Staff at our customers' hospitals and offices walk supplies between store rooms and departments all day.
We need an indoor delivery robot with a lifting deck, a bin rack and a touchscreen to take over those trips.

1. Volume: 150 a year. We are a small machine builder. Nothing longer than 300 mm may need an injection mould.
2. Size: at most 550 mm long, 450 mm wide and 1,500 mm high. Mass: at most 80 kg without load.
3. Payload: 80 kg in three of the customers' stacking bins, each 280 x 276 mm and 205 mm high.
4. The deck lifts the full load by at least 50 mm. Other tops must fit the same deck in place of the rack.
5. Top speed 1.2 m/s, and ten hours on one charge from a 24 V battery.
6. With full load it climbs 1:12 ramps, and crosses square sills of 6 mm going forward. It holds itself on the ramp with the power off.
7. From full speed it stops within 0.7 m on level floor. Fully loaded, it stands on a 10 degree tilt in any direction.
8. It has an emergency stop button to IEC 60947-5-1. Staff can push the robot away by hand, even with a flat battery.
9. Where the lifted load passes fixed parts, leave the 25 mm finger gap of ISO 13854. A deck that comes down on a finger must stop.
10. It charges at existing docks, which have two electrodes, one above the other, 75 and 93 mm above the floor (29.4 V, 7 A).
11. The middle of the screen is 1.0 to 1.4 m above the floor.
12. Battery and fuses can be reached with the robot on its wheels and the rack in place.

**Design reasoning**

## What 152 kg asks of the wheels

Robot and load weigh 72 + 80 = 152 kg, or 1,490 N.

- **Ramp:** 1:12 pulls with 124 N. Rolling resistance of 2 % adds 30 N.
- **Stop:** 1.5 m/s² needs 228 N at the tyres.
- **Lift:** payload, rack, bins and platform come to about 100 kg, or 1 kN.
- **Energy:** 24 V x 30 Ah over ten hours allows 72 W on average.

Two bins side by side would take 552 mm, so the three stand above each other. That makes a tall load on a base of 450 x 400 mm, and tipping governs the layout.

## Layout choices

| Choice | Taken | Alternative | Why it loses |
|---|---|---|---|
| Ground contact | Two drive wheels at mid-length, each on a rocker with a front caster; two rear casters on the frame | Six wheels on a rigid frame | At the foot of a 1:12 ramp the front casters stand 10.4 mm up, and the drive wheels hang 10.4 x 180/305 = 6 mm off the floor |
| Grip | Rockers share out the weight | Sprung drive wheels | The 600 N wanted when laden would carry most of the 706 N empty robot |
| Lift | Links low in the base, four push rods | Scissor under the deck | It would stand in the lidar's slot |
| Screen | Mast on the fixed deck | Mast on the platform | The lift would carry mast and head too, and their harness would flex at every stroke |
| Base skin | Hot-bent sheet | Moulded shell | Far over the 300 mm mould limit |

## Grip against pitch

The rocker's pivot decides both. Going forward, the casters touch 125 mm ahead of the axle and 180 mm behind it. The body puts about 1,380 N on pivots and rear casters. I estimate its centre of mass 24 mm behind the axle and 558 mm up, with 40, 25 and 15 kg in the bins, heaviest lowest.

With the pivot 55 mm ahead of the axle and 115 mm up:

- The rear casters take 1,380 x 79/235 = 464 N.
- Of the other 916 N, 70/125 goes to the drive wheels. With some 85 N of their own weight they carry about 600 N, 40 % of the total.
- A full stop needs a friction of about 0.37.
- The rear casters lift at 79/443 = 0.18 g; the brakes give 0.15 g.

At 40 mm ahead the drive wheels would carry half the weight, but the rear casters would lift at 64/443 = 0.14 g, so at every full stop. At 90 mm ahead, braking would leave about 195 N on the drive wheels, less than the 228 N they must pass on.

The rocker swings 5 degrees each way between rubber pads; the ramp's foot uses 3.7. The pivot is low for the sills. A 6 mm edge pushes the caster along a line that passes 146 mm above the floor at the pivot, 31 mm over it, so the caster is pushed up and does not tuck under.

## Drives

| Axis | Needed | Given |
|---|---|---|
| Drive wheel, 140 mm | 154 N x 0.07/2 = 5.4 N m on the ramp; 8 N m in a stop; 164 rpm | Hub motor, 6 N m rated, 18 peak |
| Parking brake | 124 N | 2 x 8 N m/0.07 = 229 N |
| Lift | 1 kN | 1.5 kN rated |

A wheel carries about 300 N, 41 mm outside its clamp. That bends the flatted 16 mm axle with 12.3 N m, about 33 MPa.

## A lift that stays under the lidar

A Tr16x4 screw with left- and right-hand halves drives two crossbars apart, so their thrusts cancel in the screw. Eight 100 mm links raise two beams, and four 16 mm rods in linear ball bearings carry the platform. Only rods, four posts and a 40 mm cable duct cross the 41 mm slot.

The gearmotor's 4.6 N m becomes 7.8 N m through 20 and 34 teeth. At the bottom a screw turn lifts 4 x 94.7/32 = 11.8 mm. At 38 % efficiency that gives 7.8 x 2π x 0.38/0.0118, about 1.6 kN. The links gain force as they rise, so the driver lowers its current limit with height, to 3 kN at most. The stroke is 60 mm in about 5.5 s. Lowered, the platform rests on rubber pads.

A 7 mm safety edge under the platform's rim gives 4 mm, and the platform runs on for 1.7 mm at most. The edge bars downward travel only, so the lift can then rise and free the finger.

## Pieces and how they are made

At 150 a year, sheet work and machining carry the design. Moulds are kept for small, hollow pieces.

| Pieces | Material | Process | What it asks of the shape |
|---|---|---|---|
| Frame plates, 2 to 6 mm | S235 | Laser, bend, weld, powder | Square bends; pivot holes reamed after welding |
| Caster arms, links, lift base | S235 | Laser, zinc | Flat outlines |
| Rockers, crossbars, beams, end blocks | 6061-T6 | Mill | Bearing seats and reamed holes |
| Pins | 42CrMo4 | Turn | Clip grooves, shoulders |
| Base shells | ABS sheet, 3 mm | Laser, hot bend | One curvature, cemented lugs |
| Deck rim | ABS | Vacuum form, rout | 3 degree draft |
| Head, pod | ABS | Injection mould | 3 mm walls, draft |
| Lamp lenses | PC | Injection mould | Draft, bonded flange |
| Mast, rack posts and rails | 6063-T6 | Saw, drill | Constant section |
| Platform, rack end bars | 6061-T6 | Laser, powder | Flat plate |

Motors, casters, battery, drivers, lidars, cameras, safety relay, screw and linear guides are bought.

## Stopping, and moving a dead robot

The stop button goes to a safety relay. Both drivers brake at once; after 1 s two contactors in series drop, and the spring brakes close. For pushing, a held button on the head frees the brakes from a separate 0.4 Ah battery: at 0.9 A, about 25 minutes.

## Cables

All run inside. The harness crosses the slot in the duct, parts at a coupling under the deck, and parts again at the mast's foot. Each motor lead rises just ahead of its rocker's pivot, where the swing moves it by 5 mm at most. Rubber strip covers the front crossbeam's edges where leads cross them.

## Assembly and service

Weld and coat the frame; fit rockers, wheels and casters; lower in the finished lift; wire the base. Then come upper plate, deck, platform, shells, mast with head, rack and bins.

Four screws in the back free the rear shell and bare the battery, its 40 A fuse, the 10 A charging fuse and the back-up battery with its 2 A fuse. Four more screws, which the rear shell covers, free the front shell; the 5 A branch fuse and the signal board's fuses sit behind it. These two shells carry no leads.

## Check against the brief

1. **Volume and moulds:** met; the largest moulding is the head, about 240 mm. Mould tools not costed.
2. **Size:** met, about 480 x 400 x 1,365 mm. **Mass:** 72 kg estimated, to be weighed. Longer base, larger battery and safety-rated scanners may together add 8 kg at most.
3. **Bins:** met, one a tier. **Payload:** the strength of shelves, rack and frame under 80 kg isn't shown; it must be worked out before release, with 40 kg on one shelf.
4. **Lift:** met, 60 mm. Tops share eight M6 threads.
5. **Speed:** met, at 164 rpm. **Ten hours:** missed without pauses, to be tested with them; rolling at full speed alone takes 36 W at the tyres. The 12 V electronics add about 40 W, safety relay and contactor coils 7 W, which makes 83 W before losses and hub brakes, so ten hours without pauses need a larger battery, sized from the measured draw. Its bay has no depth to spare, so the longer base of point 7 must make room.
6. **Ramp and holding:** met by calculation. **Sills:** to be tested, rolling and forward only.
7. **Stop:** 1.2²/(2 x 1.5) = 0.48 m plus reaction, to be tested. **Tilt:** missed in part. Forward it stands at about 10 degrees with the heaviest bin lowest and the deck down, with no real margin. With equal bins I estimate 9.0, and 8.3 with the deck up as well. Backward and sideways I estimate 11 and 13, but that higher load raises the centre of mass by 98 mm, to 656 mm, and leaves about 9 and 11. The base must grow at both ends within the 550 mm allowed, with rear casters farther behind the axle and pivots and front casters farther ahead of it, until it stands past 10 degrees every way with equal bins and the deck up; grip and sills then need new sums.
8. **Stop button:** open; the parts list must call for IEC 60947-5-1 and direct-opening contacts, and the maker's declaration must confirm them. **Pushing by hand:** met, against about 30 N on level floor and for about 25 minutes; the brakes can be freed only with the stop button twisted out.
9. **Finger gap:** met by the rack, 25.2 mm from the mast's screw heads, and by the platform's notch. That is 144 + 2 x 27 = 198 mm wide and clears the mast's foot by 27 mm behind as well, so 25 mm remain though the platform's screws let it shift by 1 mm. A notch that passed the foot at 3 mm would, once raised, leave 17.5 mm beside the mast, wide enough for a finger. The safety edge runs round the notch too. The same shift, with 0.5 mm in the rack's own screws, could leave the rack only 25.2 - 1.5 = 23.7 mm. So platform and rack are held rearward while their screws are tightened, and a 25 mm gauge checks the gap. At the deck rim the gap is missed: the platform sinks in with 7.5 - 3 = 4.5 mm round it, its mat comes down to 1 mm above the rim, and only the safety edge guards fingers there. Either the buyer agrees to that, which is still to be asked, or platform and mat must shrink. **Safety edge:** to be tested.
10. **Dock:** met in height, contacts at 75 and 93 mm, and in current, 7 A through a 10 A fuse. How much of the 29.4 V the blocking diodes cost the battery has yet to be calculated.
11. **Screen:** met, 1,210 mm.
12. **Service:** met; the isolating switch, though, is underneath.

Trade-offs I accept, save where a change is named:

- Bins are filled from the lowest, and the rack travels with the deck down. If power fails at speed with the lowest bin empty, the brakes give 229 N on 112 kg, or 0.21 g, and the body pitches onto its stops. The longer base must keep the rear casters down in this case too.
- Down a ramp the stop is longer, so ramps are slow zones.
- Neither lidar is safety-rated and there is no bumper; the risk assessment must cover that. Safety-rated scanners must watch both ways of travel and stop the drives through the safety relay; they may need a taller slot.

## It can still tip and run into someone

The model that follows has neither the longer base nor the larger battery nor safety-rated scanners yet. Base and scanners hold up its release, and so does the battery until it lasts the ten hours. So do the strength under load, the stop button's declaration and the finger gap at the deck rim, until they are settled.

design.py (build123d, millimetres) builds the pieces and their assembly, and ends with product, the parts list, where each made piece names the folder of its shop programs. Its other words: bodies: what moves as one, the first standing still; joins: how the copies of a body hold; joints: a tree, each at 0 in the pose drawn; stops: copies that meet at the end of a range; loops: pins that close a linkage; couples: gears, screws, belts and cables; rolls: how it runs on the floor; cables: drawn only; order: each copy with the way it comes from, and how far; show: about six seconds of the product at work; along: threaded on before the wire is fixed; carries: the load of its use; yearly: how many are made in a year; spec: the ratings, loads, sizes and flows of such a product; drives: what moves each axis; tools: tool points with their payload; unit: two parts of one bought reducer or screw. Part 1 of 5:

FILE: design.py
"""Indoor delivery robot with a lifting deck, fitted with its mast and three-tier bin rack. The front is toward -x."""

import functools
import math

from build123d import *


# ---- Outside of the base
LENGTH, WIDTH, CORNER = 450, 400, 70
CORNER_X, CORNER_Y = LENGTH / 2 - CORNER, WIDTH / 2 - CORNER  # centres of the corners, and the rear casters' swivels
WALL = 3
DRAFT, BOSS_DRAFT = 1, 0.6  # of moulded walls and of their bosses
SHELL_Z, SLOT_Z, RIM_Z, RIM_TOP, DECK_Z = 55, 265, 306, 354, 358
SEAM_X, SEAM_GAP, LAP = 104, 0.5, 19  # where the shells part, and how far a strip lies behind each
WINDOW_W, WINDOW_H, WINDOW_Z = 62, 20, 200
PANE_W, PANE_H, PANE_T = 72, 28, 2
CONTROL_X, BUTTON_Z, SOCKET_Z, CONTROL_D, CONTROL_L = 134, 200, 160, 16, 20
PILOT_Z, PILOT_D, PILOT_L = (BUTTON_Z + SOCKET_Z) / 2, 6, 22
CONTROLS, CONTROL_WAY, PILOT_WAY = [(CONTROL_X, BUTTON_Z), (CONTROL_X, SOCKET_Z)], 22, 10  # they stand on the frame, behind openings in the shell
RIM_DRAFT, RIM_EDGE = 3, 7  # draft for the forming tool
LAMP_W, LAMP_H, LAMP_R, LAMP_Z = 74, 27, 8, 330
LUG_W, LUG_H, LUG_GAP, LUG_SLOT = 18, 12, 2, 4.6
LUG_X, LUG_Y = (size / 2 - WALL - LUG_W / 2 for size in (LENGTH, WIDTH))
COVER_SCREWS = [(s * x, t * y) for x, y in ((LUG_X, 95), (110, LUG_Y)) for s in (-1, 1) for t in (-1, 1)]
POSTS, POST_D = [(x, s * 165) for x in (-150, 65) for s in (-1, 1)], 20

# ---- Screw holes
CLEAR = {3: 3.4, 4: 4.5, 5: 5.5, 6: 6.6, 8: 9}
PITCH = {3: 0.5, 4: 0.7, 5: 0.8, 6: 1, 8: 1.25, 20: 1.5}  # M20 is the fine thread of cable glands
INSERT_HOLE = {3: 4, 4: 5.6}  # for heat-set inserts
SINK = {4: 9, 5: 11.2, 8: 18}  # countersinks for ISO 10642
CLINCH_HOLE = 5.4  # for an M4 clinch nut
LEAD_IN = 0.4  # chamfer at the mouth of a seat
END_THREAD = 16  # depth of the threads in the ends of posts, pins and rods

# ---- Welded frame
FLOOR_Z, FLOOR_T = 58, 4
FLOOR_TOP = FLOOR_Z + FLOOR_T
INSET = WALL + 1  # plates stand this far inside the skin
FRAME_T, FLANGE, BRACKET_T = 4, 28, 3
UPPER_TOP = SLOT_Z - WALL
UPPER_Z = UPPER_TOP - FRAME_T
SIDE_Y, CROSS_X, CROSS_HALF = 85, 130, 160  # inner faces of the side frames and crossbeams
SIDE_WALL = SIDE_Y + FRAME_T
CROSS_TOP, CROSS_CORNER = UPPER_Z - 10, 5
CROSS_LEG, CROSS_ARCH_Z = (54, 64), 117  # the front crossbeam stands on two legs; the caster arms pass under its ends, and land there if a pad bottoms
SEAT_T, SEAT_L, SEAT_IN, SEAT_OUT = 6, 80, 57, 166
SIDE_FLANGE_X, CROSS_FLANGE_Y, FLANGE_HOLE = (-98, 98), (-128, -70, 70, 128), 19
FRAME_SCREWS = [(x, s * (SIDE_Y + FLANGE_HOLE)) for x in SIDE_FLANGE_X for s in (-1, 1)]
FRAME_SCREWS += [(s * (CROSS_X + FLANGE_HOLE), y) for y in CROSS_FLANGE_Y for s in (-1, 1)]
SKIRT_EARS = [(-91, s * LUG_Y) for s in (-1, 1)]
SKIRT_SCREWS = [(-LUG_X, s * 54) for s in (-1, 1)] + SKIRT_EARS
SIDE_WAY, SIDE_WAY_Z, FRONT_WAY, FRONT_WAY_Z, WAY_R = (150, 32), 229, (96, 62), 176, 8  # windows for the cables
EDGE_GUARD_L, EDGE_GUARD_LIP, EDGE_GUARD_T = 30, 5, 1
HIGH_LUG_Z, HOOK_X, HOOK_LIP, HOOK_PLAY = UPPER_Z - LUG_GAP - LUG_H, CORNER_X - LUG_W / 2 - 1, 11, 0.3
FORK_ROWS = [(FLOOR_TOP, SKIRT_SCREWS), (HIGH_LUG_Z, [p for p in COVER_SCREWS if p[0] < 0])]
HOOK_ROWS = [(z, [(HOOK_X, s * LUG_Y) for s in (-1, 1)]) for z in (72, HIGH_LUG_Z)]
SEAM_Y, SEAM_Z, SEAM_SCREWS = WIDTH / 2 - 2 * WALL, (FLOOR_TOP + 2, UPPER_Z - 2), [(SEAM_X + 10, z) for z in (84, 236)]
HORN_W, HORN_Z = 18, (129, 231)  # the rear crossbeam's arms, which carry the seam plates
TAB_W, TAB_Y, HIGH_TAB_Z, LOW_TAB_Z = 20, 72, 241, 94  # on the upper plate and the battery tray, for the rear shell's screws
HIGH_TABS, LOW_TABS = ([(s * TAB_Y, z) for s in (-1, 1)] for z in (HIGH_TAB_Z, LOW_TAB_Z))

# ---- Wheels
WHEEL_D, WHEEL_W, RIM_D, TRACK = 140, 45, 110, 330
AXLE_Z = WHEEL_D / 2
CASTER_D, CASTER_W, CASTER_HUB, CASTER_H, TRAIL = 75, 25, 56, 100, 25
CASTER_PLATE_T, CASTER_HOLES = 4, (30, 46)
FRONT_CASTER_X, CASTER_ROOM = -150, 61
FRONT_CASTER_ROOM, WHEEL_ROOM = 67, 79  # about 5 clear of the tyres with a rocker on either stop
SEAT_TOP = CASTER_H + SEAT_T
BRAKE_D, BRAKE_W, BRAKE_GAP, GLAND_L = 90, 17, 0.5, 6

# ---- Rockers: each shares its load between a drive wheel, which takes the greater part, and a front caster
# The body pitches about their pivots. They lie near the axle for grip, but so far ahead that the rear casters stay down as the rated load is braked.
# The pivots lie low, so that a front caster rides up a square 7 mm sill and does not tuck under.
AXLE_D, AXLE_FLATS, AXLE_SLOT = 16, 14, 16.1
ROCKER_X, ROCKER_Z, ROCKER_SWING = -55, 115, 5  # the pivot, and degrees each way: for 1:12 ramps, and bevelled 13 mm sills taken forward
ROCKER_W, ROCKER_NOSE, ROCKER_TOP, END_PLAY = 34, -124, 144, 0.4
ROCKER_BOSS, ROCKER_SADDLE, ROCKER_FILLET = 26, 40, 12
JOURNAL_D, JOURNAL_HEAD, JOURNAL_HEAD_L, JOURNAL_SPIGOT, JOURNAL_PLAY = 16, 22, 7, 10, 0.04
SOCKET_FLATS, SOCKET_DEPTH, SOCKET_PILOT, SOCKET_PILOT_DEPTH = 8.1, 6, 8.3, 8  # for an 8 mm key, ISO 2936
BUSH_D, BUSH_L, BUSH_FLANGE = 18, 11, 1
JOURNAL_L = ROCKER_W + 2 * BUSH_FLANGE + END_PLAY
ROCKER_Y = SIDE_WALL + JOURNAL_L / 2
ARM_T, ARM_SCREW_X, ARM_SCREW_Y = 8, -111, 8
ARM_TOP = CASTER_H + ARM_T
BUFFER_D, BUFFER_T, BUFFER_REACH = 22, 5, -ROCKER_X  # one pad lies on the nose, the other over the axle
SWING = math.radians(ROCKER_SWING)
HOUSING_Z = ROCKER_Z + (BUFFER_REACH + BUFFER_D / 2) * math.sin(SWING) + (ROCKER_TOP + BUFFER_T - ROCKER_Z) * math.cos(SWING)
HOUSING_Y, HOUSING_HEM, HOUSING_EAR = 127, 126, 34
CAP_L, CAP_W, CAP_T, CAP_COUNTERBORE, CAP_HOLES = 48, 32, 15, 6.5, (32, 18)
ARCH_Z, ARCH_HALF, ARCH_OUT = 180, 124, 176
ARCH_TOP = ARCH_Z + FRAME_T
ARCH_SCREW_X, ARCH_SCREW_Z = (-116, -62, 62, 116), 199

# ---- Lift
STROKE = 60
LIFT_BASE_L, LIFT_BASE_W, LIFT_BASE_T, LIFT_BASE_HOLES = 230, 96, 5, (214, 76)
RAIL_Z = FLOOR_TOP + LIFT_BASE_T
RAIL_L, RAIL_Y, RAIL_SCREWS, CARRIAGE_H, CARRIAGE_HOLES = 200, 36, (-87.5, -62.5, 62.5, 87.5), 13, (15, 20)  # MGN12C
BAR_W, BAR_HALF = 30, 51
SCREW_Z = RAIL_Z + CARRIAGE_H + BAR_W / 2
SCREW_D, LEAD, NUT_D, NUT_BORE, NUT_FLANGE, NUT_HOLE_Y = 16, 4, 22, 22.5, 6, 17
LINK_L, LINK_W, LINK_T, LINK_RISE, LINK_GAP = 100, 22, 5, 32, 0.5
BAR_X = 22  # the crossbars with the deck down
PIVOT_X, PIVOT_Z = BAR_X + math.sqrt(LINK_L**2 - LINK_RISE**2), SCREW_Z + LINK_RISE
BAR_TRAVEL = PIVOT_X - BAR_X - math.sqrt(LINK_L**2 - (LINK_RISE + STROKE) ** 2)
PIN_D, PIN_SEAT, PIN_PLAY, PIN_PRESS, LINK_BUSH_D = 10, 22, 0.04, 0.04, 12
CLIP_D, CLIP_GROOVE = 8, 1.05  # DIN 6799
BEAM_Y, BEAM_W, BEAM_UP, BEAM_DOWN = 65, 16, 7, 16
PIN_GRIP = BEAM_W + 2 * LINK_T + 4 * LINK_GAP
ROD_X, ROD_D, SLEEVE_D, SLEEVE_FLANGE, SLEEVE_PCD, SLEEVE_SEAT = 85, 16, 28, 48, 38, 1.9  # LMF16LUU
PEDESTAL_X, PEDESTAL_T, PEDESTAL_W, PEDESTAL_SCREW_Y, PEDESTAL_DOWEL_Y = 97, 14, 44, 16.5, 8
BAR_STOP = PEDESTAL_X - BAR_W / 2 - BAR_X  # the hard stop, beyond the upper limit switch
LIFT_STOP = math.sqrt(LINK_L**2 - (PIVOT_X - BAR_X - BAR_STOP) ** 2) - LINK_RISE
DOWEL_SEAT, DOWEL_SLOT = 8, 1
SHIM_T = 0.5  # picked at assembly to set the bearings
BEARING_D, BEARING_SEAT, BEARING_W, BEARING_SHOULDER = 30, 29.98, 9, 25  # 7200 B in an N7 seat
MODULE, WHEEL_TEETH, PINION_TEETH, GEAR_W, BACKLASH, KEY = 1.5, 34, 20, 10, 0.1, 3
GEAR_X = PEDESTAL_X + PEDESTAL_T + 1.5
GEAR_SPACER = GEAR_X - PEDESTAL_X - BEARING_W - 0.2
MOTOR_RISE = MODULE * (WHEEL_TEETH + PINION_TEETH) / 2
MOTOR_L, MOTOR_W, MOTOR_PILOT, MOTOR_HOLES = 176, 42, 26, (31, 31)
SHROUD_X, SHROUD_Y, SHROUD_T, SHROUD_SCREW_Y = -GEAR_X - GEAR_W - 5, 30, 1, 9
MOTOR_TOP = SCREW_Z + MOTOR_RISE + PEDESTAL_W / 2
LEAD_HOLE, LEAD_Z = 8, RAIL_Z + 6.5  # way for the limit switches' leads
CAM_L, CAM_W, CAM_H = 10, 12, 5  # under each crossbar's inner edge
LIMITS = [(BAR_W / 2 - BAR_X - x, 0) for x in (1, BAR_TRAVEL + CAM_L)]  # under the front cam's edges: 3 above the pads, and at full stroke
LIMIT_W, LIMIT_L, LIMIT_HOLE, LIMIT_GAP, LIMIT_LEAD_Y, LIMIT_LEAD_Z = 8, 24, 8, 1, 15, RAIL_Z + 3
LIMIT_SCREWS = [(x, y + s * LIMIT_HOLE) for x, y in LIMITS for s in (-1, 1)]

# ---- Deck
MAT_T, PLATFORM_T, DECK_PLATE_T = 3, 8, 8
ROD_HOLE, ROD_RECESS_D, ROD_RECESS = 10, 18, 2  # 1 mm of float each way for the push rods' screws
PLATFORM_TOP = DECK_Z - MAT_T
PLATFORM_Z = PLATFORM_TOP - PLATFORM_T
PLATFORM_INSET, NOTCH_GAP, EDGE_W = WALL + 4.5, 27, 7  # the safety edge passes 2 inside the lamps' lenses; the notch leaves a finger 25 beside the mast's foot, and 2 for play
DECK_PLATE_TOP = PLATFORM_Z - 2 * BUFFER_T  # the platform comes down on pairs of rubber pads
DECK_PLATE_Z = DECK_PLATE_TOP - DECK_PLATE_T
RIM_SCREWS = [(s * 190, t * 100) for s in (-1, 1) for t in (-1, 1)] + [(0, s * 170) for s in (-1, 1)]
RIM_SPACER = DECK_PLATE_Z - RIM_Z - WALL
HARNESS_X, HARNESS_D, DUCT_D, DUCT_WALL = -70, 30, 40, 2
DECK_PLUG_X, DECK_PLUG_Z, DECK_PLUG_D, DECK_PLUG_L, DECK_PLUG_THREAD = -4, RIM_Z + WALL + 11, 18, 48, 8  # where the deck's harness parts
EDGE_PLUG_X, EDGE_PLUG_Y, EDGE_PLUG_L = -40, -80, 14  # where the safety edge's lead parts
LAMP_BOARD_L, LAMP_BOARD_W, LAMP_SCREW, LAMP_SEAT, LAMP_PLUG, BOARD_T = 60, 17, 25, 49, 7, 1.6

# ---- Mast, pod and head
MAST_X, MAST_DEPTH, MAST_W, MAST_R, MAST_TOP = -195, 36, 115, 4, 1030
FOOT_DEPTH, FOOT_W, FOOT_T, FOOT_HOLES = 48, 144, 27, (28, 130)
MAST_Z = DECK_PLATE_TOP + FOOT_T
SPIGOT_H, SPIGOT_PLAY, MAST_BORE, POD_SPIGOT, POD_PLAY, NUT_BAR_T = 50, 0.6, 24, 50, 0.8, 5
MAST_PLUG_D, MAST_PLUG_L, MAST_PLUG_FLANGE, COUPLING_D, COUPLING_Z = 20, 60, 3, 16, (10, 18)
MAST_SCREW_Y, MAST_SCREW_Z = 40, (10, 40)
POD_SCREW_Z = (-8, -42)
POD_REACH, POD_WINDOW_Z, POD_SCREW_SEAT, NECK_HOLE = 28, 19, 4, 10
HEAD_X, HEAD_Z, HEAD_LEAN = -254, 1098, 10  # its lower front edge
HEAD = Pos(HEAD_X, 0, HEAD_Z) * Rot(0, HEAD_LEAN, 0)
HEAD_W, HEAD_H, HEAD_DEPTH, HEAD_R, HEAD_EDGE, HEAD_SEAM = 200, 232, 72, 24, 8, 18
SCREEN_W, SCREEN_H, SCREEN_Z, SCREEN_T = 158, 172, 114, 8
EYE_W, EYE_H, EYE_Z, EYE_SEAT, BROW_W, BROW_RISE = 22, 13, 220, 4, 36, 7
STOP_X, STOP_Y, STOP_HOLE = 38, -56, 22.5  # IEC 60947-5-1
RESET_AT, RELEASE_AT, BUTTON_HOLE = (44, 0), (44, -STOP_Y), 16.5  # flat buttons on top of the head
VENT_X, VENT_Z, VENT_PITCH, VENT_COUNT, VENT_D = 43, 124, (8, 9), (4, 12), 3.5
HEAD_SCREWS = [(s * y, z) for y, z in ((80, 15), (85, 213), (28, 218)) for s in (-1, 1)]
GUSSET_Y, GUSSET_T = [y for y, z in HEAD_SCREWS if y < 0 and z > HEAD_H / 2], 2.8  # on both sides of the stop button
CLAMP_Y, CLAMP_Z = 90, (60, 168)
NECK = Pos(HEAD_SEAM, 0, 0) * Rot(0, -DRAFT, 0) * Pos(-HEAD_SEAM, 0, 0)  # the drafted underside of the head
NECK_SCREWS = [(x, s * 46) for x in (28, 52) for s in (-1, 1)]
NECK_WAYS = [(42, s * 16) for s in (-1, 1)]  # for the cables
SPINE_X, SPINE_Z, SPINE_T = 63, 160, 2
SPINE_SCREWS = [(s * 30, SPINE_Z) for s in (-1, 1)]

# ---- Rack and bins
RACK_X, RACK_L, RACK_PITCH, PROFILE, RACK_TOP = 25, 308, 320, 20, 1145  # all of it passes mast, pod and head at 25 or more, as ISO 13854 asks
SHOE, SHOE_H, SHOE_T, SHOE_HOLES, SHOE_ROW = 28, 30, 8, (26, 44), 8
RACK_Z = PLATFORM_TOP + SHOE_H
TIERS = [418 + 312 * k for k in range(3)]
TIER_H, PORT_Z, PORT_D = 36, 11.5, 4.2
END_BAR_T, SHELF_T, SHELF_SCREW_Y, SHELF_PLAY, SHOULDER_L = 10, 3, 80, 2, 6
POST_SLOT, GUARD_D, GUARD_HOLE, GUARD_RISE, STANCHION_SEAT = 6.2, 6, 6.3, 32, 10.5
STANCHIONS, END_STANCHIONS, STANCHION_LEAN, STANCHION_BEND = (-80, 0, 80), (-110, 110), 30, 12
END_GUARD_IN = (PROFILE + END_BAR_T) / 2  # the end guards stand between the posts
STANCHION_KNEE = GUARD_RISE - END_GUARD_IN / math.tan(math.radians(STANCHION_LEAN))
STANCHION_SLANT = END_GUARD_IN / math.sin(math.radians(STANCHION_LEAN)) - GUARD_D / 2
GUARD_L, END_GUARD_L = RACK_L - 2, RACK_PITCH - PROFILE + 8  # side guards end in holes in the posts, end guards in their slots
BIN_L, BIN_W, BIN_H, BIN_X = 276, 280, 205, 35
BIN_STOP, BIN_STOP_L, BIN_STOP_SCREW_Y, BIN_PLAY = 15, 120, 40, 2
SHELF_X = RACK_X + SHELF_PLAY / 2
BIN_STOP_X = BIN_X - BIN_L / 2 - BIN_PLAY - BIN_STOP / 2 - SHELF_X

# ---- Electrics
CASE_FOOT, PLUG_H, CABLE_BEND, CLIP_WAY = 4, 6, 3.15, 9
CLIP_MIDDLE = 1 + CLIP_WAY / 2
LAMP_LEAD, LAMP_RUN, LAMP_NOTCH, EDGE_CLIP_X, EDGE_LEAD_Y = 30, RIM_Z + 6, 20, -44, 40
COMPUTER, WHEEL_DRIVER, LIFT_DRIVER = (108, 100, 40, 7), (136, 62, 30, 7), (88, 62, 28, 7)  # length, width, height, sockets
CONVERTER, ROUTER, SCREEN_COMPUTER, IMU = (88, 62, 26, 2), (72, 56, 22, 6), (92, 64, 14, 7), (30, 30, 10, 1)
COMPUTER_AT, ROUTER_Z, SCREEN_COMPUTER_Z = (102, 184), 205, 84
SHELF_UNIT_X, SHELF_UNIT_Y, WHEEL_DRIVER_X = 62, 141, -38
CONTACTOR_L, CONTACTOR_W, CONTACTOR_H, CONTACTOR_SCREW, CONTACTOR_POLE = 67, 33, 47, 28, 12
CONTACTORS_AT = [(89, -22), (89, 15)]  # from the middle of the left shelf's row of units
RESISTOR_AT, RESISTOR_L, RESISTOR_W, RESISTOR_HOLES = (-137.5, 210), 28, 14, [(-12, -9), (12, 9)]
BACKUP_Y, BACKUP_W, BACKUP_L, BACKUP_H, BACKUP_PLUG_Y, BACKUP_PLUG_Z = 166, 44, 80, 30, 180, (192, 202, 212)
ANTENNA_STUD, ANTENNA_X, ANTENNA_Y = 13, 32, 22  # from the rear casters' swivels
DIN_X, DIN_Y, DIN_Z, DIN_L, DIN_SCREW = -179, -54, 182, 74, 24
DIN_BRACKET_SCREWS = [(-70, DIN_Z + s * 20) for s in (-1, 1)]
RELAY, TERMINALS = (45, 100, 119), (22.5, 84, 66)  # width, height, and depth from the rail's foot
SCANNER_X, SCANNER_W, SCANNER_SCREW, SCANNER_PLUG = 185, 38, 24, 10
SENSOR_SHELF_Z, SENSOR_SCREWS = 212, [(s * 38, 236) for s in (-1, 1)]
LIDAR_X, LIDAR_HOLES, TURRET_D = -172, (30, 44), 40
CAMERA_DEPTH, CAMERA_W, CAMERA_H, CAMERA_HOLE_X, CAMERA_HOLE_Y = 20, 66, 24, 8, 22.5
CAMERA_X = -LENGTH / 2 + WALL + PANE_T + 1
BOARD_X, BOARD_L, BOARD_W, BOARD_Z = -165, 72, 100, FLOOR_Z + 12
BOARD_HOLES = [(x, s * 45) for x in (-31, 24) for s in (-1, 1)]
BOARD_PLUGS = {name: (20, 22 - 11 * k) for k, name in enumerate(("computer", "head", "router", "lidar", "lamps"))}  # pin 1 of each
BOARD_PLUGS |= {"supply": (20, 34), "charger": (-27, 20), "stop": (-27, 8), "serial": (-27, -8)}
BATTERY_DEPTH, BATTERY_W, BATTERY_H, BATTERY_GAP, TRAY_T = 77, 270, 120, 4, 2
PAD_T, PAD_GAP = 3, 2  # foam, squeezed by a third
TRAY_X, TRAY_L = 144, 68
BATTERY_Z = SEAT_TOP + TRAY_T
RETAINER_Z = BATTERY_Z + BATTERY_H + PAD_GAP
PLUG_Z, PLUG_SCREW_Y, RETAINER_SCREWS = 150, 35, [(y, RETAINER_Z + 11) for y in (-36, 0, 36)]
PLUG_DEPTH, PLUG_FLOAT, PLUG_SLEEVE_D, PLUG_SLEEVE_L = 9, 1.5, 6, CASE_FOOT + 1.2
SWITCH_AT, FUSE_AT, INLET_AT, FUSE_SCREW = (160, 0), (190, 44), (190, -44), 24  # the fuses pull out rearward, on both sides of the contact block
FUSE_L, FUSE_W, FUSE_H = 36, 20, 36
FUSE_SCREWS = [(s * FUSE_SCREW, 0) for s in (-1, 1)]
HOLDER_SCREWS = [(x + a, y) for x, y in (FUSE_AT, INLET_AT) for a, _ in FUSE_SCREWS]
CONTACT_L, CONTACT_W, CONTACT_T, CONTACT_Z, CONTACT_SCREW_Y = 60, 14, 4, (13, 31), 20
INSULATOR_X, INSULATOR_T, INSULATOR_W, INSULATOR_H, INSULATOR_SCREW_Y = 214, 15, 64, 42, 11
STUD_D, STUD_HOLE, STUD_BORE, STUD_L, TAG_T, TAG_REACH, TAG_L, SPRING_T = 8, 8.5, 4.3, INSULATOR_T + 1, 0.8, 9, 11, 1  # a contact's sleeve, ring terminal and washer
RIM_CLIPS = [(EDGE_PLUG_X + 32, EDGE_PLUG_Y, 0), (-90, 31, 0), (-20, -40, 0), (0, -125, 0), (-160, -50, 90), (0, 135, 0), (160, 0, 90)]  # x, y and turn

CORNERS = [(s, t) for s in (-1, 1) for t in (-1, 1)]
CUT = Mode.SUBTRACT


# ======== Features that many pieces share


def grid(across, along, x=0, y=0):
    return [(x + s * across / 2, y + t * along / 2) for s, t in CORNERS]


def bolt_circle(d, x=0, y=0):
    return [(x + d / 2, y), (x, y + d / 2), (x - d / 2, y), (x, y - d / 2)]


def block(x0, x1, y0, y1, z0, z1, mode=Mode.ADD):
    with Locations(((x0 + x1) / 2, (y0 + y1) / 2, (z0 + z1) / 2)):
        Box(abs(x1 - x0), abs(y1 - y0), abs(z1 - z0), mode=mode)


def across(axis, at):
    """The plane square to an axis. Sketches on it are drawn in (y, z), (x, z) or (x, y)."""
    return {"x": Plane.YZ.offset(at), "y": Plane.XZ.offset(-at), "z": Plane.XY.offset(at)}[axis]


def prism(sketch, axis, start, end, mode=Mode.ADD):
    extrude(across(axis, start) * sketch, end - start, dir=[float(axis == a) for a in "xyz"], mode=mode)


def boss(d, axis, start, end, points=((0, 0),), mode=Mode.ADD):
    with BuildSketch() as circles:
        with Locations(*points):
            Circle(d / 2)
    prism(circles.sketch, axis, start, end, mode)


def slope(length, angle=DRAFT):
    return abs(length) * math.tan(math.radians(angle))


def drafted_boss(d, axis, root, tip, points, mode=Mode.ADD):
    """Cones that are d across at their tips."""
    k = "xyz".index(axis)
    with Locations(*[Plane((*p[:k], root, *p[k:]), z_dir=[(tip - root) * (axis == a) for a in "xyz"]) for p in points]):
        Cone(d / 2 + slope(tip - root, BOSS_DRAFT), d / 2, abs(tip - root), align=(Align.CENTER, Align.CENTER, Align.MIN), mode=mode)


def drafted(length, width, r, axis, root, tip, points=((0, 0),), angle=BOSS_DRAFT, mode=Mode.ADD):
    """Rounded blocks that have these sizes at their roots, and narrow toward their tips."""
    less = slope(tip - root, angle)
    for point in points:
        loft([across(axis, at) * rounded(length - 2 * c, width - 2 * c, r - c, [point]) for at, c in ((root, 0), (tip, less))], ruled=True, mode=mode)


def holes(d, axis, start, end, points=((0, 0),)):
    boss(d, axis, start, end, points, CUT)


def countersunk(size, z, depth, points, up=1):
    with Locations(*[Plane((x, y, z), z_dir=(0, 0, up)) for x, y in points]):
        CounterSinkHole(CLEAR[size] / 2, SINK[size] / 2, depth, 90)


def rounded(length, width, r, points=((0, 0),)):
    with BuildSketch() as shape:
        with Locations(*points):
            RectangleRounded(length, width, r)
    return shape.sketch


def outline(*corners):
    """A polygon; a corner with a third number is rounded to that radius."""
    with BuildSketch() as shape:
        with BuildLine():
            Polyline([c[:2] for c in corners], close=True)
        make_face()
        for x, y, r in (c for c in corners if len(c) == 3):
            fillet(shape.vertices().sort_by_distance((x, y, 0))[0], r)
    return shape.sketch


def symmetric(*half):
    return outline(*half, *[(-c[0], *c[1:]) for c in reversed(half)])


def folded(t, r, *middle):
    """The section of a sheet with square bends of inner radius r, along its middle line."""
    points = [Vector(p) for p in middle]
    ways = [(b - a).normalized() for a, b in zip(points, points[1:])]
    normals = [Vector(-w.Y, w.X) * (t / 2) for w in ways]
    sides = []
    for s in (1, -1):
        side = [tuple(points[0] + normals[0] * s)[:2]]
        for k in range(1, len(ways)):
            inside = ways[k - 1].cross(ways[k]).Z * s > 0
            side.append((*tuple(points[k] + (normals[k - 1] + normals[k]) * s)[:2], r if inside else r + t))
        sides.append(side + [tuple(points[-1] + normals[-1] * s)[:2]])
    return outline(*sides[1], *reversed(sides[0]))


def turned(*profile, mode=Mode.ADD):
    """Revolves (diameter, z) corners about z."""
    revolve(Plane.XZ * outline(*[(c[0] / 2, *c[1:]) for c in profile]), Axis.Z, mode=mode)


def plan(inset):
    return rounded(LENGTH - 2 * inset, WIDTH - 2 * inset, CORNER - inset)


def blind_thread(size, axis, face, way, depth, points=((0, 0),)):
    """A tapped hole, drilled three pitches deeper than its thread."""
    holes(size, axis, face, face + way * depth, points)
    holes(round(size - PITCH[size] + 0.01, 1), axis, face, face + way * (depth + 3 * PITCH[size]), points)


def hexagon(flats, start, end, mode=Mode.ADD):
    with BuildSketch() as shape:
        RegularPolygon(flats / 2, 6, major_radius=False)
    prism(shape.sketch, "z", start, end, mode)


def ring(outer, inner, length):
    with BuildPart() as part:
        boss(outer, "z", 0, length)
        holes(inner, "z", 0, length)
    return part.part


def case_holes(unit, x=0, y=0, upright=False):
    """Two screws, diagonally opposite, hold each electronic unit."""
    a, b = unit[0] / 2 + 6, unit[1] / 2 - 8
    return [(x + s * b, y + s * a) if upright else (x + s * a, y + s * b) for s in (-1, 1)]


RODS = grid(2 * ROD_X, 2 * BEAM_Y)
SLEEVE_SCREWS = [p for x, y in RODS for p in bolt_circle(SLEEVE_PCD, x, y)]
ROCKER_PIVOTS = [(s * ROCKER_X, ROCKER_Z) for s in (-1, 1)]  # both are made, so that left and right share their pieces
SCANNER_SCREWS = [(SCANNER_X, s * SCANNER_SCREW) for s in (-1, 1)]
RESISTOR_SCREWS = [(RESISTOR_AT[0] + y, RESISTOR_AT[1] + z) for y, z in RESISTOR_HOLES]
BACKUP_SCREWS = [(BACKUP_Y, z) for z in HORN_Z]
SHOE_SCREWS = [p for inward in SHOE_HOLES for p in grid(RACK_L - 2 * SHOE_ROW, RACK_PITCH - 2 * inward, RACK_X)]


# ======== Frame


def make_bottom_plate():
    rear_bays = [(CORNER_X - CASTER_ROOM + 120, s * (CORNER_Y - CASTER_ROOM + 120)) for s in (-1, 1)]
    with BuildPart() as part:
        prism(plan(INSET), "z", 0, FLOOR_T)
        prism(rounded(240, 240, CASTER_ROOM, rear_bays), "z", 0, FLOOR_T, CUT)
        for s in (-1, 1):  # front bays
            holes(2 * FRONT_CASTER_ROOM, "z", 0, FLOOR_T, [(FRONT_CASTER_X, s * CORNER_Y)])
            block(-LENGTH, FRONT_CASTER_X, s * (CORNER_Y - FRONT_CASTER_ROOM), s * WIDTH, 0, FLOOR_T, CUT)
            block(-LENGTH, SKIRT_EARS[0][0] - LUG_W / 2, s * CORNER_Y, s * WIDTH, 0, FLOOR_T, CUT)
        for s in (-1, 1):  # axle clamp, brake and wheel
            half = [(35, s * SIDE_WALL, 3), (35, s * 121, 3), (60, s * 121, 3), (60, s * 138, 3), (WHEEL_ROOM, s * 138, 13), (WHEEL_ROOM, s * WIDTH)]
            prism(symmetric(*half), "z", 0, FLOOR_T, CUT)
        holes(CLEAR[4], "z", 0, FLOOR_T, [(INSULATOR_X, s * INSULATOR_SCREW_Y) for s in (-1, 1)] + HOLDER_SCREWS)
        holes(4, "z", 0, FLOOR_T, SKIRT_SCREWS)
        holes(CLEAR[5], "z", 0, FLOOR_T, grid(*LIFT_BASE_HOLES))
        holes(4.2, "z", 0, FLOOR_T, [(BOARD_X + x, y) for x, y in BOARD_HOLES])
        holes(12.3, "z", 0, FLOOR_T, [SWITCH_AT])
    return part.part


def make_caster_seat():
    leg = SEAT_IN - CORNER_Y + SEAT_T / 2
    with BuildPart() as part:
        prism(folded(SEAT_T, 6, (leg, FLOOR_TOP - CASTER_H), (leg, SEAT_T / 2), (SEAT_OUT - CORNER_Y, SEAT_T / 2)), "x", -SEAT_L / 2, SEAT_L / 2)
        holes(6, "z", 0, SEAT_T, grid(*CASTER_HOLES))
        holes(CLEAR[6], "z", 0, SEAT_T, [(s * ANTENNA_X, ANTENNA_Y) for s in (-1, 1)])
    return part.part


def top_flange(height):
    return folded(FRAME_T, FRAME_T, (FRAME_T / 2, height - 14), (FRAME_T / 2, height - FRAME_T / 2), (FLANGE, height - FRAME_T / 2))


def make_side_frame():
    height, step = UPPER_Z - FLOOR_TOP, SEAT_TOP - FLOOR_TOP + 6
    with BuildPart() as part:
        prism(symmetric((104, 0), (104, step, 4), (CROSS_X, step), (CROSS_X, height - 10)), "y", 0, FRAME_T)
        for x in SIDE_FLANGE_X:
            prism(top_flange(height), "x", x - 14, x + 14)
        holes(4, "z", height - FRAME_T, height, [(x, FLANGE_HOLE) for x in SIDE_FLANGE_X])
        prism(rounded(*SIDE_WAY, WAY_R, [(0, SIDE_WAY_Z - FLOOR_TOP)]), "y", 0, FRAME_T, CUT)
        holes(4, "y", 0, FRAME_T, [(x, ARCH_SCREW_Z - FLOOR_TOP) for x in ARCH_SCREW_X])
        holes(JOURNAL_SPIGOT, "y", 0, FRAME_T, [(x, z - FLOOR_TOP) for x, z in ROCKER_PIVOTS])
    return part.part


def crossbeam(lower_edge, windows, screws):
    """Its flanges point to +x. Half of its lower edge and end, windows and tapped holes are given by their height above the floor."""
    height = UPPER_Z - SEAT_TOP
    with BuildPart() as part:
        prism(symmetric(*[(y, z - SEAT_TOP, *r) for y, z, *r in lower_edge], (CROSS_HALF, CROSS_TOP - SEAT_TOP, CROSS_CORNER)), "x", 0, FRAME_T)
        for s in (-1, 1):
            prism(top_flange(height), "y", s * 55, s * 143)
        holes(4, "z", height - FRAME_T, height, [(FLANGE_HOLE, y) for y in CROSS_FLANGE_Y])
        for y, z, w, h in windows:
            prism(rounded(w, h, WAY_R, [(y, z - SEAT_TOP)]), "x", 0, FRAME_T, CUT)
        holes(4, "x", 0, FRAME_T, [(y, z - SEAT_TOP) for y, z in screws])
    return part.part


def make_front_crossbeam():
    inner, outer = CROSS_LEG
    edge = [(inner, SEAT_TOP, 4), (inner, FLOOR_TOP), (outer, FLOOR_TOP), (outer, CROSS_ARCH_Z, 4), (CROSS_HALF, CROSS_ARCH_Z, 4)]
    units = case_holes(COMPUTER, *COMPUTER_AT, upright=True) + DIN_BRACKET_SCREWS + RESISTOR_SCREWS
    return crossbeam(edge, [(0, FRONT_WAY_Z, *FRONT_WAY)], [(-y, z) for y, z in units] + SENSOR_SCREWS)


def make_rear_crossbeam():
    tip, h = SEAM_Y - BRACKET_T, HORN_W / 2
    horns = [corner for z in HORN_Z for corner in ((CROSS_HALF, z - h, 2), (tip, z - h), (tip, z + h), (CROSS_HALF, z + h, 2))]
    units = [(-y, z) for y, z in case_holes(ROUTER, 0, ROUTER_Z)] + [(s * PLUG_SCREW_Y, PLUG_Z) for s in (-1, 1)]
    return crossbeam([(CROSS_HALF, SEAT_TOP), *horns], [(0, PLUG_Z, 48, 26)], units + RETAINER_SCREWS + BACKUP_SCREWS)


def make_seam_plate():
    """Holds both shells at their seam, and on the left the controls. y = 0 lies on the rear crossbeam's arms."""
    low, high = SEAM_Z
    front, rear, bulge, under, over = SEAM_X + 3, HOOK_X - LUG_W / 2 - 1, CONTROL_X + 14, SOCKET_Z - 14, BUTTON_Z + 14
    notch = [(front, over, 3), (ARCH_HALF - 3, over, 3), (ARCH_HALF - 3, ARCH_Z - 6, 3), (front, ARCH_Z - 6, 3)]  # the driver shelf slides in here
    with BuildPart() as part:
        prism(outline((front, low, 3), (rear, low, 3), (rear, under, 3), (bulge, under, 6), (bulge, over + 12, 6), (rear, over + 12, 3), (rear, high, 3),
                      (front, high, 3), *notch), "y", 0, BRACKET_T)
        holes(CONTROL_D + 0.3, "y", 0, BRACKET_T, CONTROLS)
        holes(PILOT_D + 0.3, "y", 0, BRACKET_T, [(CONTROL_X, PILOT_Z)])
        holes(4, "y", 0, BRACKET_T, SEAM_SCREWS)
    return part.part


def shell_tabs(t, root, drop):
    """Two tabs, bent down from a level sheet, that the rear shell is screwed to."""
    x = LENGTH / 2 - WALL - t / 2
    for y in (-TAB_Y, TAB_Y):
        prism(folded(t, t, (root, t / 2), (x, t / 2), (x, -drop)), "y", y - TAB_W / 2, y + TAB_W / 2)


def make_upper_plate():
    root = LENGTH / 2 - WALL - 3 * FRAME_T
    with BuildPart() as part:
        prism(plan(INSET), "z", 0, FRAME_T)
        block(root, LENGTH, -TAB_Y - TAB_W / 2, TAB_Y + TAB_W / 2, 0, FRAME_T, CUT)
        for s in (-1, 1):  # bend reliefs
            block(root, LENGTH, s * TAB_Y, s * (TAB_Y + TAB_W / 2 + FRAME_T), 0, FRAME_T, CUT)
        shell_tabs(FRAME_T, root, UPPER_Z - HIGH_TAB_Z + 7)
        holes(4, "x", root, LENGTH, [(y, z - UPPER_Z) for y, z in HIGH_TABS])
        holes(CLEAR[5], "z", 0, FRAME_T, FRAME_SCREWS)  # wide for M4: the frame is welded
        holes(CLEAR[8], "z", 0, FRAME_T, POSTS)
        holes(SLEEVE_D + 1, "z", 0, FRAME_T, RODS)
        holes(4, "z", 0, FRAME_T, SLEEVE_SCREWS + COVER_SCREWS + [(x, -y) for x, y in case_holes(IMU)])
        holes(TURRET_D + 4, "z", 0, FRAME_T, [(LIDAR_X, 0)])
        holes(HARNESS_D, "z", 0, FRAME_T, [(HARNESS_X, 0)])
        holes(3, "z", 0, FRAME_T, SCANNER_SCREWS)
        holes(SCANNER_PLUG + 0.5, "z", 0, FRAME_T, [(SCANNER_X, 0)])
    return part.part


def make_battery_tray():
    side = BATTERY_W / 2 + PAD_GAP + TRAY_T / 2
    with BuildPart() as part:
        prism(folded(TRAY_T, TRAY_T, (-side, 26), (-side, TRAY_T / 2), (side, TRAY_T / 2), (side, 26)), "x", TRAY_X, TRAY_X + TRAY_L)
        shell_tabs(TRAY_T, TRAY_X + TRAY_L, SEAT_TOP - LOW_TAB_Z + 8)
        holes(CLINCH_HOLE, "x", TRAY_X, LENGTH, [(y, z - SEAT_TOP) for y, z in LOW_TABS])
        prism(rounded(44, 96, 6, [(TRAY_X + TRAY_L / 2, 0)]), "z", 0, TRAY_T, CUT)  # way to the terminals
        holes(7, "z", 0, TRAY_T, [p for s in (-1, 1) for p in grid(*CASTER_HOLES, CORNER_X, s * CORNER_Y) if p[0] > CORNER_X])  # over the casters' screws
    return part.part


def make_battery_retainer():
    back = BATTERY_DEPTH + BATTERY_GAP + PAD_GAP + TRAY_T / 2
    with BuildPart() as part:
        prism(folded(TRAY_T, TRAY_T, (TRAY_T / 2, 20), (TRAY_T / 2, TRAY_T / 2), (back, TRAY_T / 2), (back, -45)), "y", -52, 52)
        holes(CLEAR[5], "x", 0, TRAY_T, [(y, z - RETAINER_Z) for y, z in RETAINER_SCREWS])
    return part.part


def make_battery_pad():
    with BuildPart() as part:
        prism(rounded(60, 18, 4), "z", 0, PAD_T)
    return part.part


def make_sensor_bracket():
    x = CROSS_X + FRAME_T
    with BuildPart() as part:
        prism(folded(BRACKET_T, BRACKET_T, (CAMERA_X + 1 + x, BRACKET_T / 2), (-BRACKET_T / 2, BRACKET_T / 2), (-BRACKET_T / 2, 30)), "y", -47, 47)
        holes(CLEAR[4], "x", -BRACKET_T, 0, [(y, z - SENSOR_SHELF_Z) for y, z in SENSOR_SCREWS])
        holes(CLEAR[3], "z", 0, BRACKET_T, grid(*LIDAR_HOLES, LIDAR_X + x) + [(CAMERA_X + CAMERA_HOLE_X + x, s * CAMERA_HOLE_Y) for s in (-1, 1)])
    return part.part


def make_rail_bracket():
    """Stands out from the front crossbeam, so that the safety relay's depth lies across the robot."""
    x, y = -CROSS_X - FRAME_T - BRACKET_T / 2 - DIN_X, BRACKET_T / 2
    with BuildPart() as part:
        prism(folded(BRACKET_T, BRACKET_T, (-DIN_L / 2, y), (x, y), (x, -26)), "z", -30, 30)
        holes(CLEAR[4], "x", x - 2, x + 2, [(a - DIN_Y, z - DIN_Z) for a, z in DIN_BRACKET_SCREWS])
        holes(4, "y", 0, BRACKET_T, [(s * DIN_SCREW, 0) for s in (-1, 1)])
    return part.part


# ======== Shells and deck


def shell_half(end, seam):
    x, y = end * (LENGTH - WALL) / 2, (WIDTH - WALL) / 2
    prism(folded(WALL, CORNER - WALL, (seam, -y), (x, -y), (x, y), (seam, y)), "z", 0, SLOT_Z - SHELL_Z)
    with BuildSketch() as mark:  # engraved inside, round each lug's place
        Rectangle(LUG_W + 0.2, LUG_H + 0.2)
        Rectangle(LUG_W - 0.2, LUG_H - 0.2, mode=CUT)
    for spot in lug_seats(rear=end > 0):
        extrude(spot * mark.sketch, 0.3, mode=CUT)


def make_front_shell():
    with BuildPart() as part:
        shell_half(-1, SEAM_X)
        prism(rounded(WINDOW_W, WINDOW_H, 3, [(0, WINDOW_Z - SHELL_Z)]), "x", -LENGTH / 2, -CORNER_X, CUT)
    return part.part


def make_rear_shell():
    """The service cover of battery and fuses."""
    with BuildPart() as part:
        shell_half(1, SEAM_X + SEAM_GAP)
        middle = FLOOR_TOP + sum(CONTACT_Z) / 2 - SHELL_Z
        prism(rounded(CONTACT_L + 4, 36, 2, [(0, middle)]), "x", CORNER_X, LENGTH / 2, CUT)  # for the charging contacts
        holes(CLEAR[5], "x", CORNER_X, LENGTH / 2, [(y, z - SHELL_Z) for y, z in HIGH_TABS + LOW_TABS])
        holes(CONTROL_WAY, "y", -WIDTH / 2, -CORNER_Y, [(x, z - SHELL_Z) for x, z in CONTROLS])
        holes(PILOT_WAY, "y", -WIDTH / 2, -CORNER_Y, [(CONTROL_X, PILOT_Z - SHELL_Z)])
    return part.part


def lug_seats(rear):
    """The middle of each lug's or hook's footprint on its shell, with z into the wall."""
    seat = across("x", LUG_W / 2).location * Pos(0, LUG_H / 2 - SHELL_Z)
    spots = [(x, y, z) for z, points in (HOOK_ROWS if rear else FORK_ROWS) for x, y in points]
    return [Plane((x, y, z), (x, 0, 0) if abs(x) > CORNER_X else (0, y, 0), (0, 0, 1)).location * seat for x, y, z in spots]


def make_shell_lug():
    """A fork, cemented into the front shell where its outline is engraved. It slides rearward onto the tip of a screw that stays in the frame"""
    h, slot = LUG_W / 2, LUG_SLOT / 2
    half = [(-h, h), (h, h), (h, slot + 4), (slot, slot), (-slot - 1, slot, 2)]
    with BuildPart() as part:
        prism(outline(*[(x, -y, *r) for x, y, *r in half], *reversed(half)), "z", 0, LUG_H)
    return part.part


def make_shell_hook():
    """Cemented by its +y face into the rear shell. Its lip slides behind a seam plate"""
    h, back = LUG_W / 2, SEAM_Y - BRACKET_T - HOOK_PLAY - LUG_Y
    tip = -h - HOOK_LIP
    with BuildPart() as part:
        prism(outline((h, h), (-h, h), (-h, back, 0.5), (tip + 5, back), (tip, back - 3), (tip, back - 5), (h, back - 5, 5)), "z", -LUG_H / 2, LUG_H / 2)
    return part.part


def make_lap_strip():
    """Cemented behind the front shell's edge and screwed to a seam plate; the rear shell lies on it, over its screws. z = 0 lies on the plate"""
    low, high = SEAM_Z
    with BuildPart() as part:
        prism(rounded(2 * LAP, high - low, 3, [(SEAM_X, 0)]), "z", 0, WALL)
        countersunk(4, WALL, WALL, [(x, z - sum(SEAM_Z) / 2) for x, z in SEAM_SCREWS])
    return part.part

def make_slot_cover():
    with BuildPart() as part:
        prism(plan(WALL + 0.5), "z", 0, WALL)
        holes(CLEAR[5], "z", 0, WALL, COVER_SCREWS)
        holes(12, "z", 0, WALL, FRAME_SCREWS + [(x, -y) for x, y in case_holes(IMU)])
        holes(POST_D + 2, "z", 0, WALL, POSTS)
        holes(SLEEVE_FLANGE + 2, "z", 0, WALL, RODS)
        holes(TURRET_D + 3, "z", 0, WALL, [(LIDAR_X, 0)])
        holes(DUCT_D + 0.2, "z", 0, WALL, [(HARNESS_X, 0)])
        prism(rounded(SCANNER_W + 3, 2 * SCANNER_SCREW + 13, 5, [(SCANNER_X, 0)]), "z", 0, WALL, CUT)
    return part.part


DUCT_L = RIM_Z - UPPER_TOP - 1


def make_harness_duct():
    """Covers the harness where it crosses the lidar's slot"""
    return ring(DUCT_D, DUCT_D - 2 * DUCT_WALL, DUCT_L)


def make_sensor_window():
    with BuildPart() as part:
        prism(rounded(PANE_W, PANE_H, 3), "z", 0, PANE_T)
    return part.part


def make_deck_post():
    length = DECK_PLATE_Z - UPPER_TOP
    with BuildPart() as part:
        boss(POST_D, "z", 0, length)
        chamfer(part.edges().filter_by(GeomType.CIRCLE), 0.5)
        blind_thread(8, "z", 0, 1, END_THREAD)
        blind_thread(8, "z", length, -1, END_THREAD)
    return part.part


def rim_inset(z):
    """How far the rim's skin lies inside the plan, z above its underside."""
    return (RIM_TOP - RIM_Z - z) * slope(1, RIM_DRAFT)


def rim_body(wall, top):
    """The rim as a solid (wall 0) or the room in it."""
    with BuildPart() as part:
        loft([across("z", z) * plan(rim_inset(z) + wall) for z in (wall, top)], ruled=True)
        fillet(part.edges().group_by(Axis.Z)[0], RIM_EDGE - wall)
    return part.part


def corner_place(s, t, z):
    """At a corner's centre, with +x out along its diagonal."""
    return Pos(s * CORNER_X, t * CORNER_Y, z) * Rot(0, 0, math.degrees(math.atan2(t, s)))


def make_deck_rim():
    height = RIM_TOP - RIM_Z
    with BuildPart() as part:
        add(rim_body(0, height))
        add(rim_body(WALL, height + 1), mode=CUT)
        for s, t in CORNERS:
            extrude(corner_place(s, t, LAMP_Z - RIM_Z) * (across("x", 45) * rounded(LAMP_W, LAMP_H, LAMP_R)), 30, mode=CUT)
        holes(POST_D + 2, "z", 0, WALL, POSTS + RODS)
        holes(HARNESS_D, "z", 0, WALL, [(HARNESS_X, 0)])
        holes(CLEAR[5], "z", 0, WALL, RIM_SCREWS)
    return part.part


def rim_corner(depth, margin=None):
    """All that lies deeper than that under the skin of the rim's corner; with a margin, only so far round the lamp's window."""
    with BuildPart() as part:
        turned((0, -40), *[(2 * (CORNER - depth - rim_inset(LAMP_Z - RIM_Z + z)), z) for z in (-40, 40)], (0, 40))
        if margin is not None:
            drafted(LAMP_W + 2 * margin, LAMP_H + 2 * margin, LAMP_R + margin, "x", 44, CORNER + 1, angle=DRAFT, mode=Mode.INTERSECT)
    return part.part


LAMP_SCREWS, LAMP_FLANGE = [(s * LAMP_SCREW, 0) for s in (-1, 1)], 3


def make_lamp_lens():
    with BuildPart() as posts:
        drafted_boss(6, "x", CORNER, LAMP_SEAT, LAMP_SCREWS)
        add(rim_corner(1), mode=Mode.INTERSECT)
    with BuildPart() as part:
        add([rim_corner(0, -0.1), rim_corner(WALL + 0.05, LAMP_FLANGE)])  # the flange is bonded behind the rim
        add([rim_corner(WALL + 2), rim_corner(2, -2.4)], mode=CUT)
        add(posts.part)
        drafted_boss(2.2, "x", LAMP_SEAT, LAMP_SEAT + 12, LAMP_SCREWS, CUT)
    return part.part


def make_lamp_board():
    with BuildPart() as part:
        block(-LAMP_BOARD_L / 2, LAMP_BOARD_L / 2, -LAMP_BOARD_W / 2, LAMP_BOARD_W / 2, 0, BOARD_T)
        holes(3.2, "z", 0, BOARD_T, LAMP_SCREWS)
    return part.part


def make_deck_plate():
    x, y, t = LENGTH / 2 - 6, WIDTH / 2 - 6, DECK_PLATE_T
    with BuildPart() as part:
        prism(symmetric((x - 74, -y, 10), (x, 74 - y, 10), (x, y - 74, 10), (x - 74, y, 10)), "z", 0, t)  # corners clear the lamps
        for corner in CORNERS:  # ways for their leads
            prism(corner_place(*corner, 0) * rounded(40, 24, 4, [(LAMP_NOTCH + 20, 0)]), "z", 0, t, CUT)
        prism(rounded(110, 200, 20), "z", 0, t, CUT)
        prism(rounded(60, DUCT_D, 10, [(HARNESS_X + 10, 0)]), "z", 0, t, CUT)  # the base's harness comes up here
        prism(rounded(60, 160, 20, [(150, 0)]), "z", 0, t, CUT)
        countersunk(8, t, t, POSTS)
        holes(ROD_D + 4, "z", 0, t, RODS)
        holes(MAST_PLUG_D, "z", 0, t, [(MAST_X, 0)])
        holes(6, "z", 0, t, grid(*FOOT_HOLES, MAST_X))
        holes(4, "z", 0, t, RIM_SCREWS)
    return part.part


def mast_notch(t, gap=NOTCH_GAP):
    prism(rounded(2 * (FOOT_DEPTH + gap), FOOT_W + 2 * gap, 4 + gap, [(MAST_X - FOOT_DEPTH / 2, 0)]), "z", 0, t, CUT)


def make_safety_edge():
    """Runs under the platform's whole edge, and stops it on a finger. It gives 4, and the platform runs on for 1.7 at most"""
    with BuildPart() as inside:
        prism(plan(PLATFORM_INSET + EDGE_W), "z", 0, EDGE_W)
        mast_notch(EDGE_W, NOTCH_GAP + EDGE_W)
    with BuildPart() as part:
        prism(plan(PLATFORM_INSET), "z", 0, EDGE_W)
        mast_notch(EDGE_W)
        add(inside.part, mode=CUT)
    return part.part


def make_platform():
    with BuildPart() as part:
        prism(plan(PLATFORM_INSET), "z", 0, PLATFORM_T)
        mast_notch(PLATFORM_T)
        holes(ROD_HOLE, "z", 0, PLATFORM_T, RODS)
        holes(ROD_RECESS_D, "z", PLATFORM_T - ROD_RECESS, PLATFORM_T, RODS)
        holes(6, "z", 0, PLATFORM_T, SHOE_SCREWS)  # the M6 pattern that all tops share
    return part.part


def make_deck_mat():
    reach = SHOE_HOLES[-1] + 10
    with BuildPart() as part:
        prism(plan(1.5), "z", 0, MAT_T)
        mast_notch(MAT_T)
        holes(ROD_RECESS_D, "z", 0, MAT_T, RODS)  # the platform comes off with its mat on
        prism(rounded(SHOE + 2, reach + SHOE / 2 + 2, 4, grid(RACK_L, RACK_PITCH - reach + SHOE / 2, RACK_X)), "z", 0, MAT_T, CUT)
    return part.part


# ======== Drive wheels: the axis is z, and +z is outboard

AXLE_SHOULDER = ROCKER_Y + ROCKER_W / 2 - TRACK / 2
BRAKE_MIDDLE = -(WHEEL_W + BRAKE_W) / 2 - BRAKE_GAP
HUB_BEARINGS = (-22, 8)  # two 6003


def make_hub_motor_stator():
    end = AXLE_SHOULDER - ROCKER_W + 1
    with BuildPart() as part:
        turned((0, end), (AXLE_D - 1, end), (AXLE_D, end + 0.5), (AXLE_D, AXLE_SHOULDER), (22, AXLE_SHOULDER), (22, -22.05), (16.96, -22.05),
               (16.96, -11.95), (22, -11.95), (22, -4), (60, -4), (60, -14), (99, -14), (99, 14), (60, 14), (60, 2), (22, 2), (22, 7.95),
               (16.96, 7.95), (16.96, 17.5), (0, 17.5))
        for s in (-1, 1):
            block(-AXLE_D, AXLE_D, s * AXLE_FLATS / 2, s * AXLE_D, end, AXLE_SHOULDER, CUT)
    return part.part


def make_hub_brake():
    """Sits fast on the axle, and its springs close it on the rotor's disc. The motor's lead leaves through its gland, toward -x."""
    near, far = BRAKE_MIDDLE + BRAKE_W / 2, BRAKE_MIDDLE - BRAKE_W / 2
    with BuildPart() as part:
        turned((22, far), (BRAKE_D - 2, far), (BRAKE_D, far + 1), (BRAKE_D, near), (22, near))
        boss(12, "x", -BRAKE_D / 2 - GLAND_L, 2 - BRAKE_D / 2, [(0, BRAKE_MIDDLE)])
    return part.part


def tyre_bead(d):
    return [(d, -5), (d + 4, -5), (d + 4, 5), (d, 5)]


def make_hub_motor_rotor():
    side = WHEEL_W / 2
    with BuildPart() as part:
        turned((35, -side), (RIM_D, -side), *tyre_bead(RIM_D), (RIM_D, side), (88, side), (84, side - 2), (0, side - 2), (0, 18),
               (35, 18), (35, 8), (42, 8), (42, 17), (100, 17), (100, -18), (42, -18), (42, -12), (35, -12))
    return part.part


def make_hub_motor_cover():
    with BuildPart() as part:
        turned((0, 0), (82, 0), (80, 1.5), (40, 1.5), (36, 3), (0, 3))
        with PolarLocations(32, 6):
            Cylinder(3, 3, align=(Align.CENTER, Align.CENTER, Align.MIN))
    return part.part


def make_hub_bearing():
    return ring(35, 17, 10)


def tyre(outer, inner, width, edge):
    with BuildPart() as part:
        turned((inner, -width / 2), (outer, -width / 2, edge), (outer, width / 2, edge), (inner, width / 2), *reversed(tyre_bead(inner)))
    return part.part


def make_drive_tyre():
    return tyre(WHEEL_D, RIM_D, WHEEL_W, 8)


# ======== Rockers


def rocker_outline():
    """A boss carries the pivot, and the saddle over it passes under the housing's ear as the rocker goes in."""
    low, nose, top, pivot = 0.5 - AXLE_FLATS / 2, ARM_TOP - AXLE_Z, ROCKER_TOP - AXLE_Z, ROCKER_Z - AXLE_Z
    with BuildSketch() as shape:
        add(outline((-CAP_L / 2, low), (CAP_L / 2, low), (CAP_L / 2, top, 10),
                    (ROCKER_NOSE, top, 2), (ROCKER_NOSE, nose, 2), (-CAP_L / 2, nose, ROCKER_FILLET)))
        with Locations((ROCKER_X, pivot)):
            Circle(ROCKER_BOSS / 2)
        fillet(shape.vertices().sort_by_distance((ROCKER_X, nose + ROCKER_FILLET, 0))[:2], ROCKER_FILLET)
        with Locations((ROCKER_X, pivot + (ROCKER_BOSS + ROCKER_SADDLE) / 2)):
            Circle(ROCKER_SADDLE / 2, mode=CUT)
        fillet(shape.vertices().sort_by_distance((ROCKER_X, top, 0))[:2], 2)
    return shape.sketch


def make_rocker():
    """About the axle. Its slot is 0.5 shallower than the flats, so that the cap squeezes them."""
    with BuildPart() as part:
        prism(rocker_outline(), "y", -ROCKER_W / 2, ROCKER_W / 2)
        block(-AXLE_SLOT / 2, AXLE_SLOT / 2, -ROCKER_W, ROCKER_W, -AXLE_FLATS / 2, AXLE_FLATS / 2, CUT)
        holes(BUSH_D, "y", -ROCKER_W, ROCKER_W, [(ROCKER_X, ROCKER_Z - AXLE_Z)])
        chamfer(part.edges(Select.LAST).filter_by(GeomType.CIRCLE), LEAD_IN)
        blind_thread(6, "z", 0.5 - AXLE_FLATS / 2, 1, 17, grid(*CAP_HOLES))
        blind_thread(8, "z", ARM_TOP - AXLE_Z, 1, END_THREAD, [(ARM_SCREW_X, s * ARM_SCREW_Y) for s in (-1, 1)])
    return part.part


def make_caster_arm():
    """Carries a front caster on the rocker's nose. y = 0 is the rocker's middle; it is turned over for the left side."""
    half, out, tip, tail = ROCKER_W / 2, CORNER_Y - ROCKER_Y, FRONT_CASTER_X - 24, ARM_SCREW_X + 12
    with BuildPart() as part:
        prism(outline((tail, -half, 4), (tail, half, 12), (ROCKER_NOSE, out + 32, 8), (tip, out + 32, 6), (tip, -half, 6)), "z", 0, ARM_T)
        holes(6, "z", 0, ARM_T, grid(*CASTER_HOLES, FRONT_CASTER_X, out))
        holes(CLEAR[8], "z", 0, ARM_T, [(ARM_SCREW_X, s * ARM_SCREW_Y) for s in (-1, 1)])
    return part.part


def make_axle_cap():
    with BuildPart() as part:
        prism(rounded(CAP_L, CAP_W, 2), "z", 0, CAP_T)
        holes(CLEAR[6], "z", 0, CAP_T, grid(*CAP_HOLES))
        holes(11, "z", 0, CAP_COUNTERBORE, grid(*CAP_HOLES))
    return part.part


def make_rocker_housing():
    """Welded between the crossbeams. Its wall carries the pivot's outer end, and its roof stops the rocker. y = 0 lies on the side frame."""
    y, ears = HOUSING_Y - SIDE_WALL, [(x, z - HOUSING_Z) for x, z in ROCKER_PIVOTS]
    section = folded(FRAME_T, FRAME_T, (0, FRAME_T / 2), (y + FRAME_T / 2, FRAME_T / 2), (y + FRAME_T / 2, HOUSING_HEM - HOUSING_Z))
    with BuildPart() as part:
        prism(section, "x", -CROSS_X, CROSS_X)
        for x, z in ears:
            block(x - HOUSING_EAR / 2, x + HOUSING_EAR / 2, y, y + FRAME_T, z, HOUSING_HEM - HOUSING_Z)
        boss(HOUSING_EAR, "y", y, y + FRAME_T, ears)
        holes(JOURNAL_HEAD, "y", y, y + FRAME_T, ears)
    return part.part


SPIGOT_L = FRAME_T - 0.5
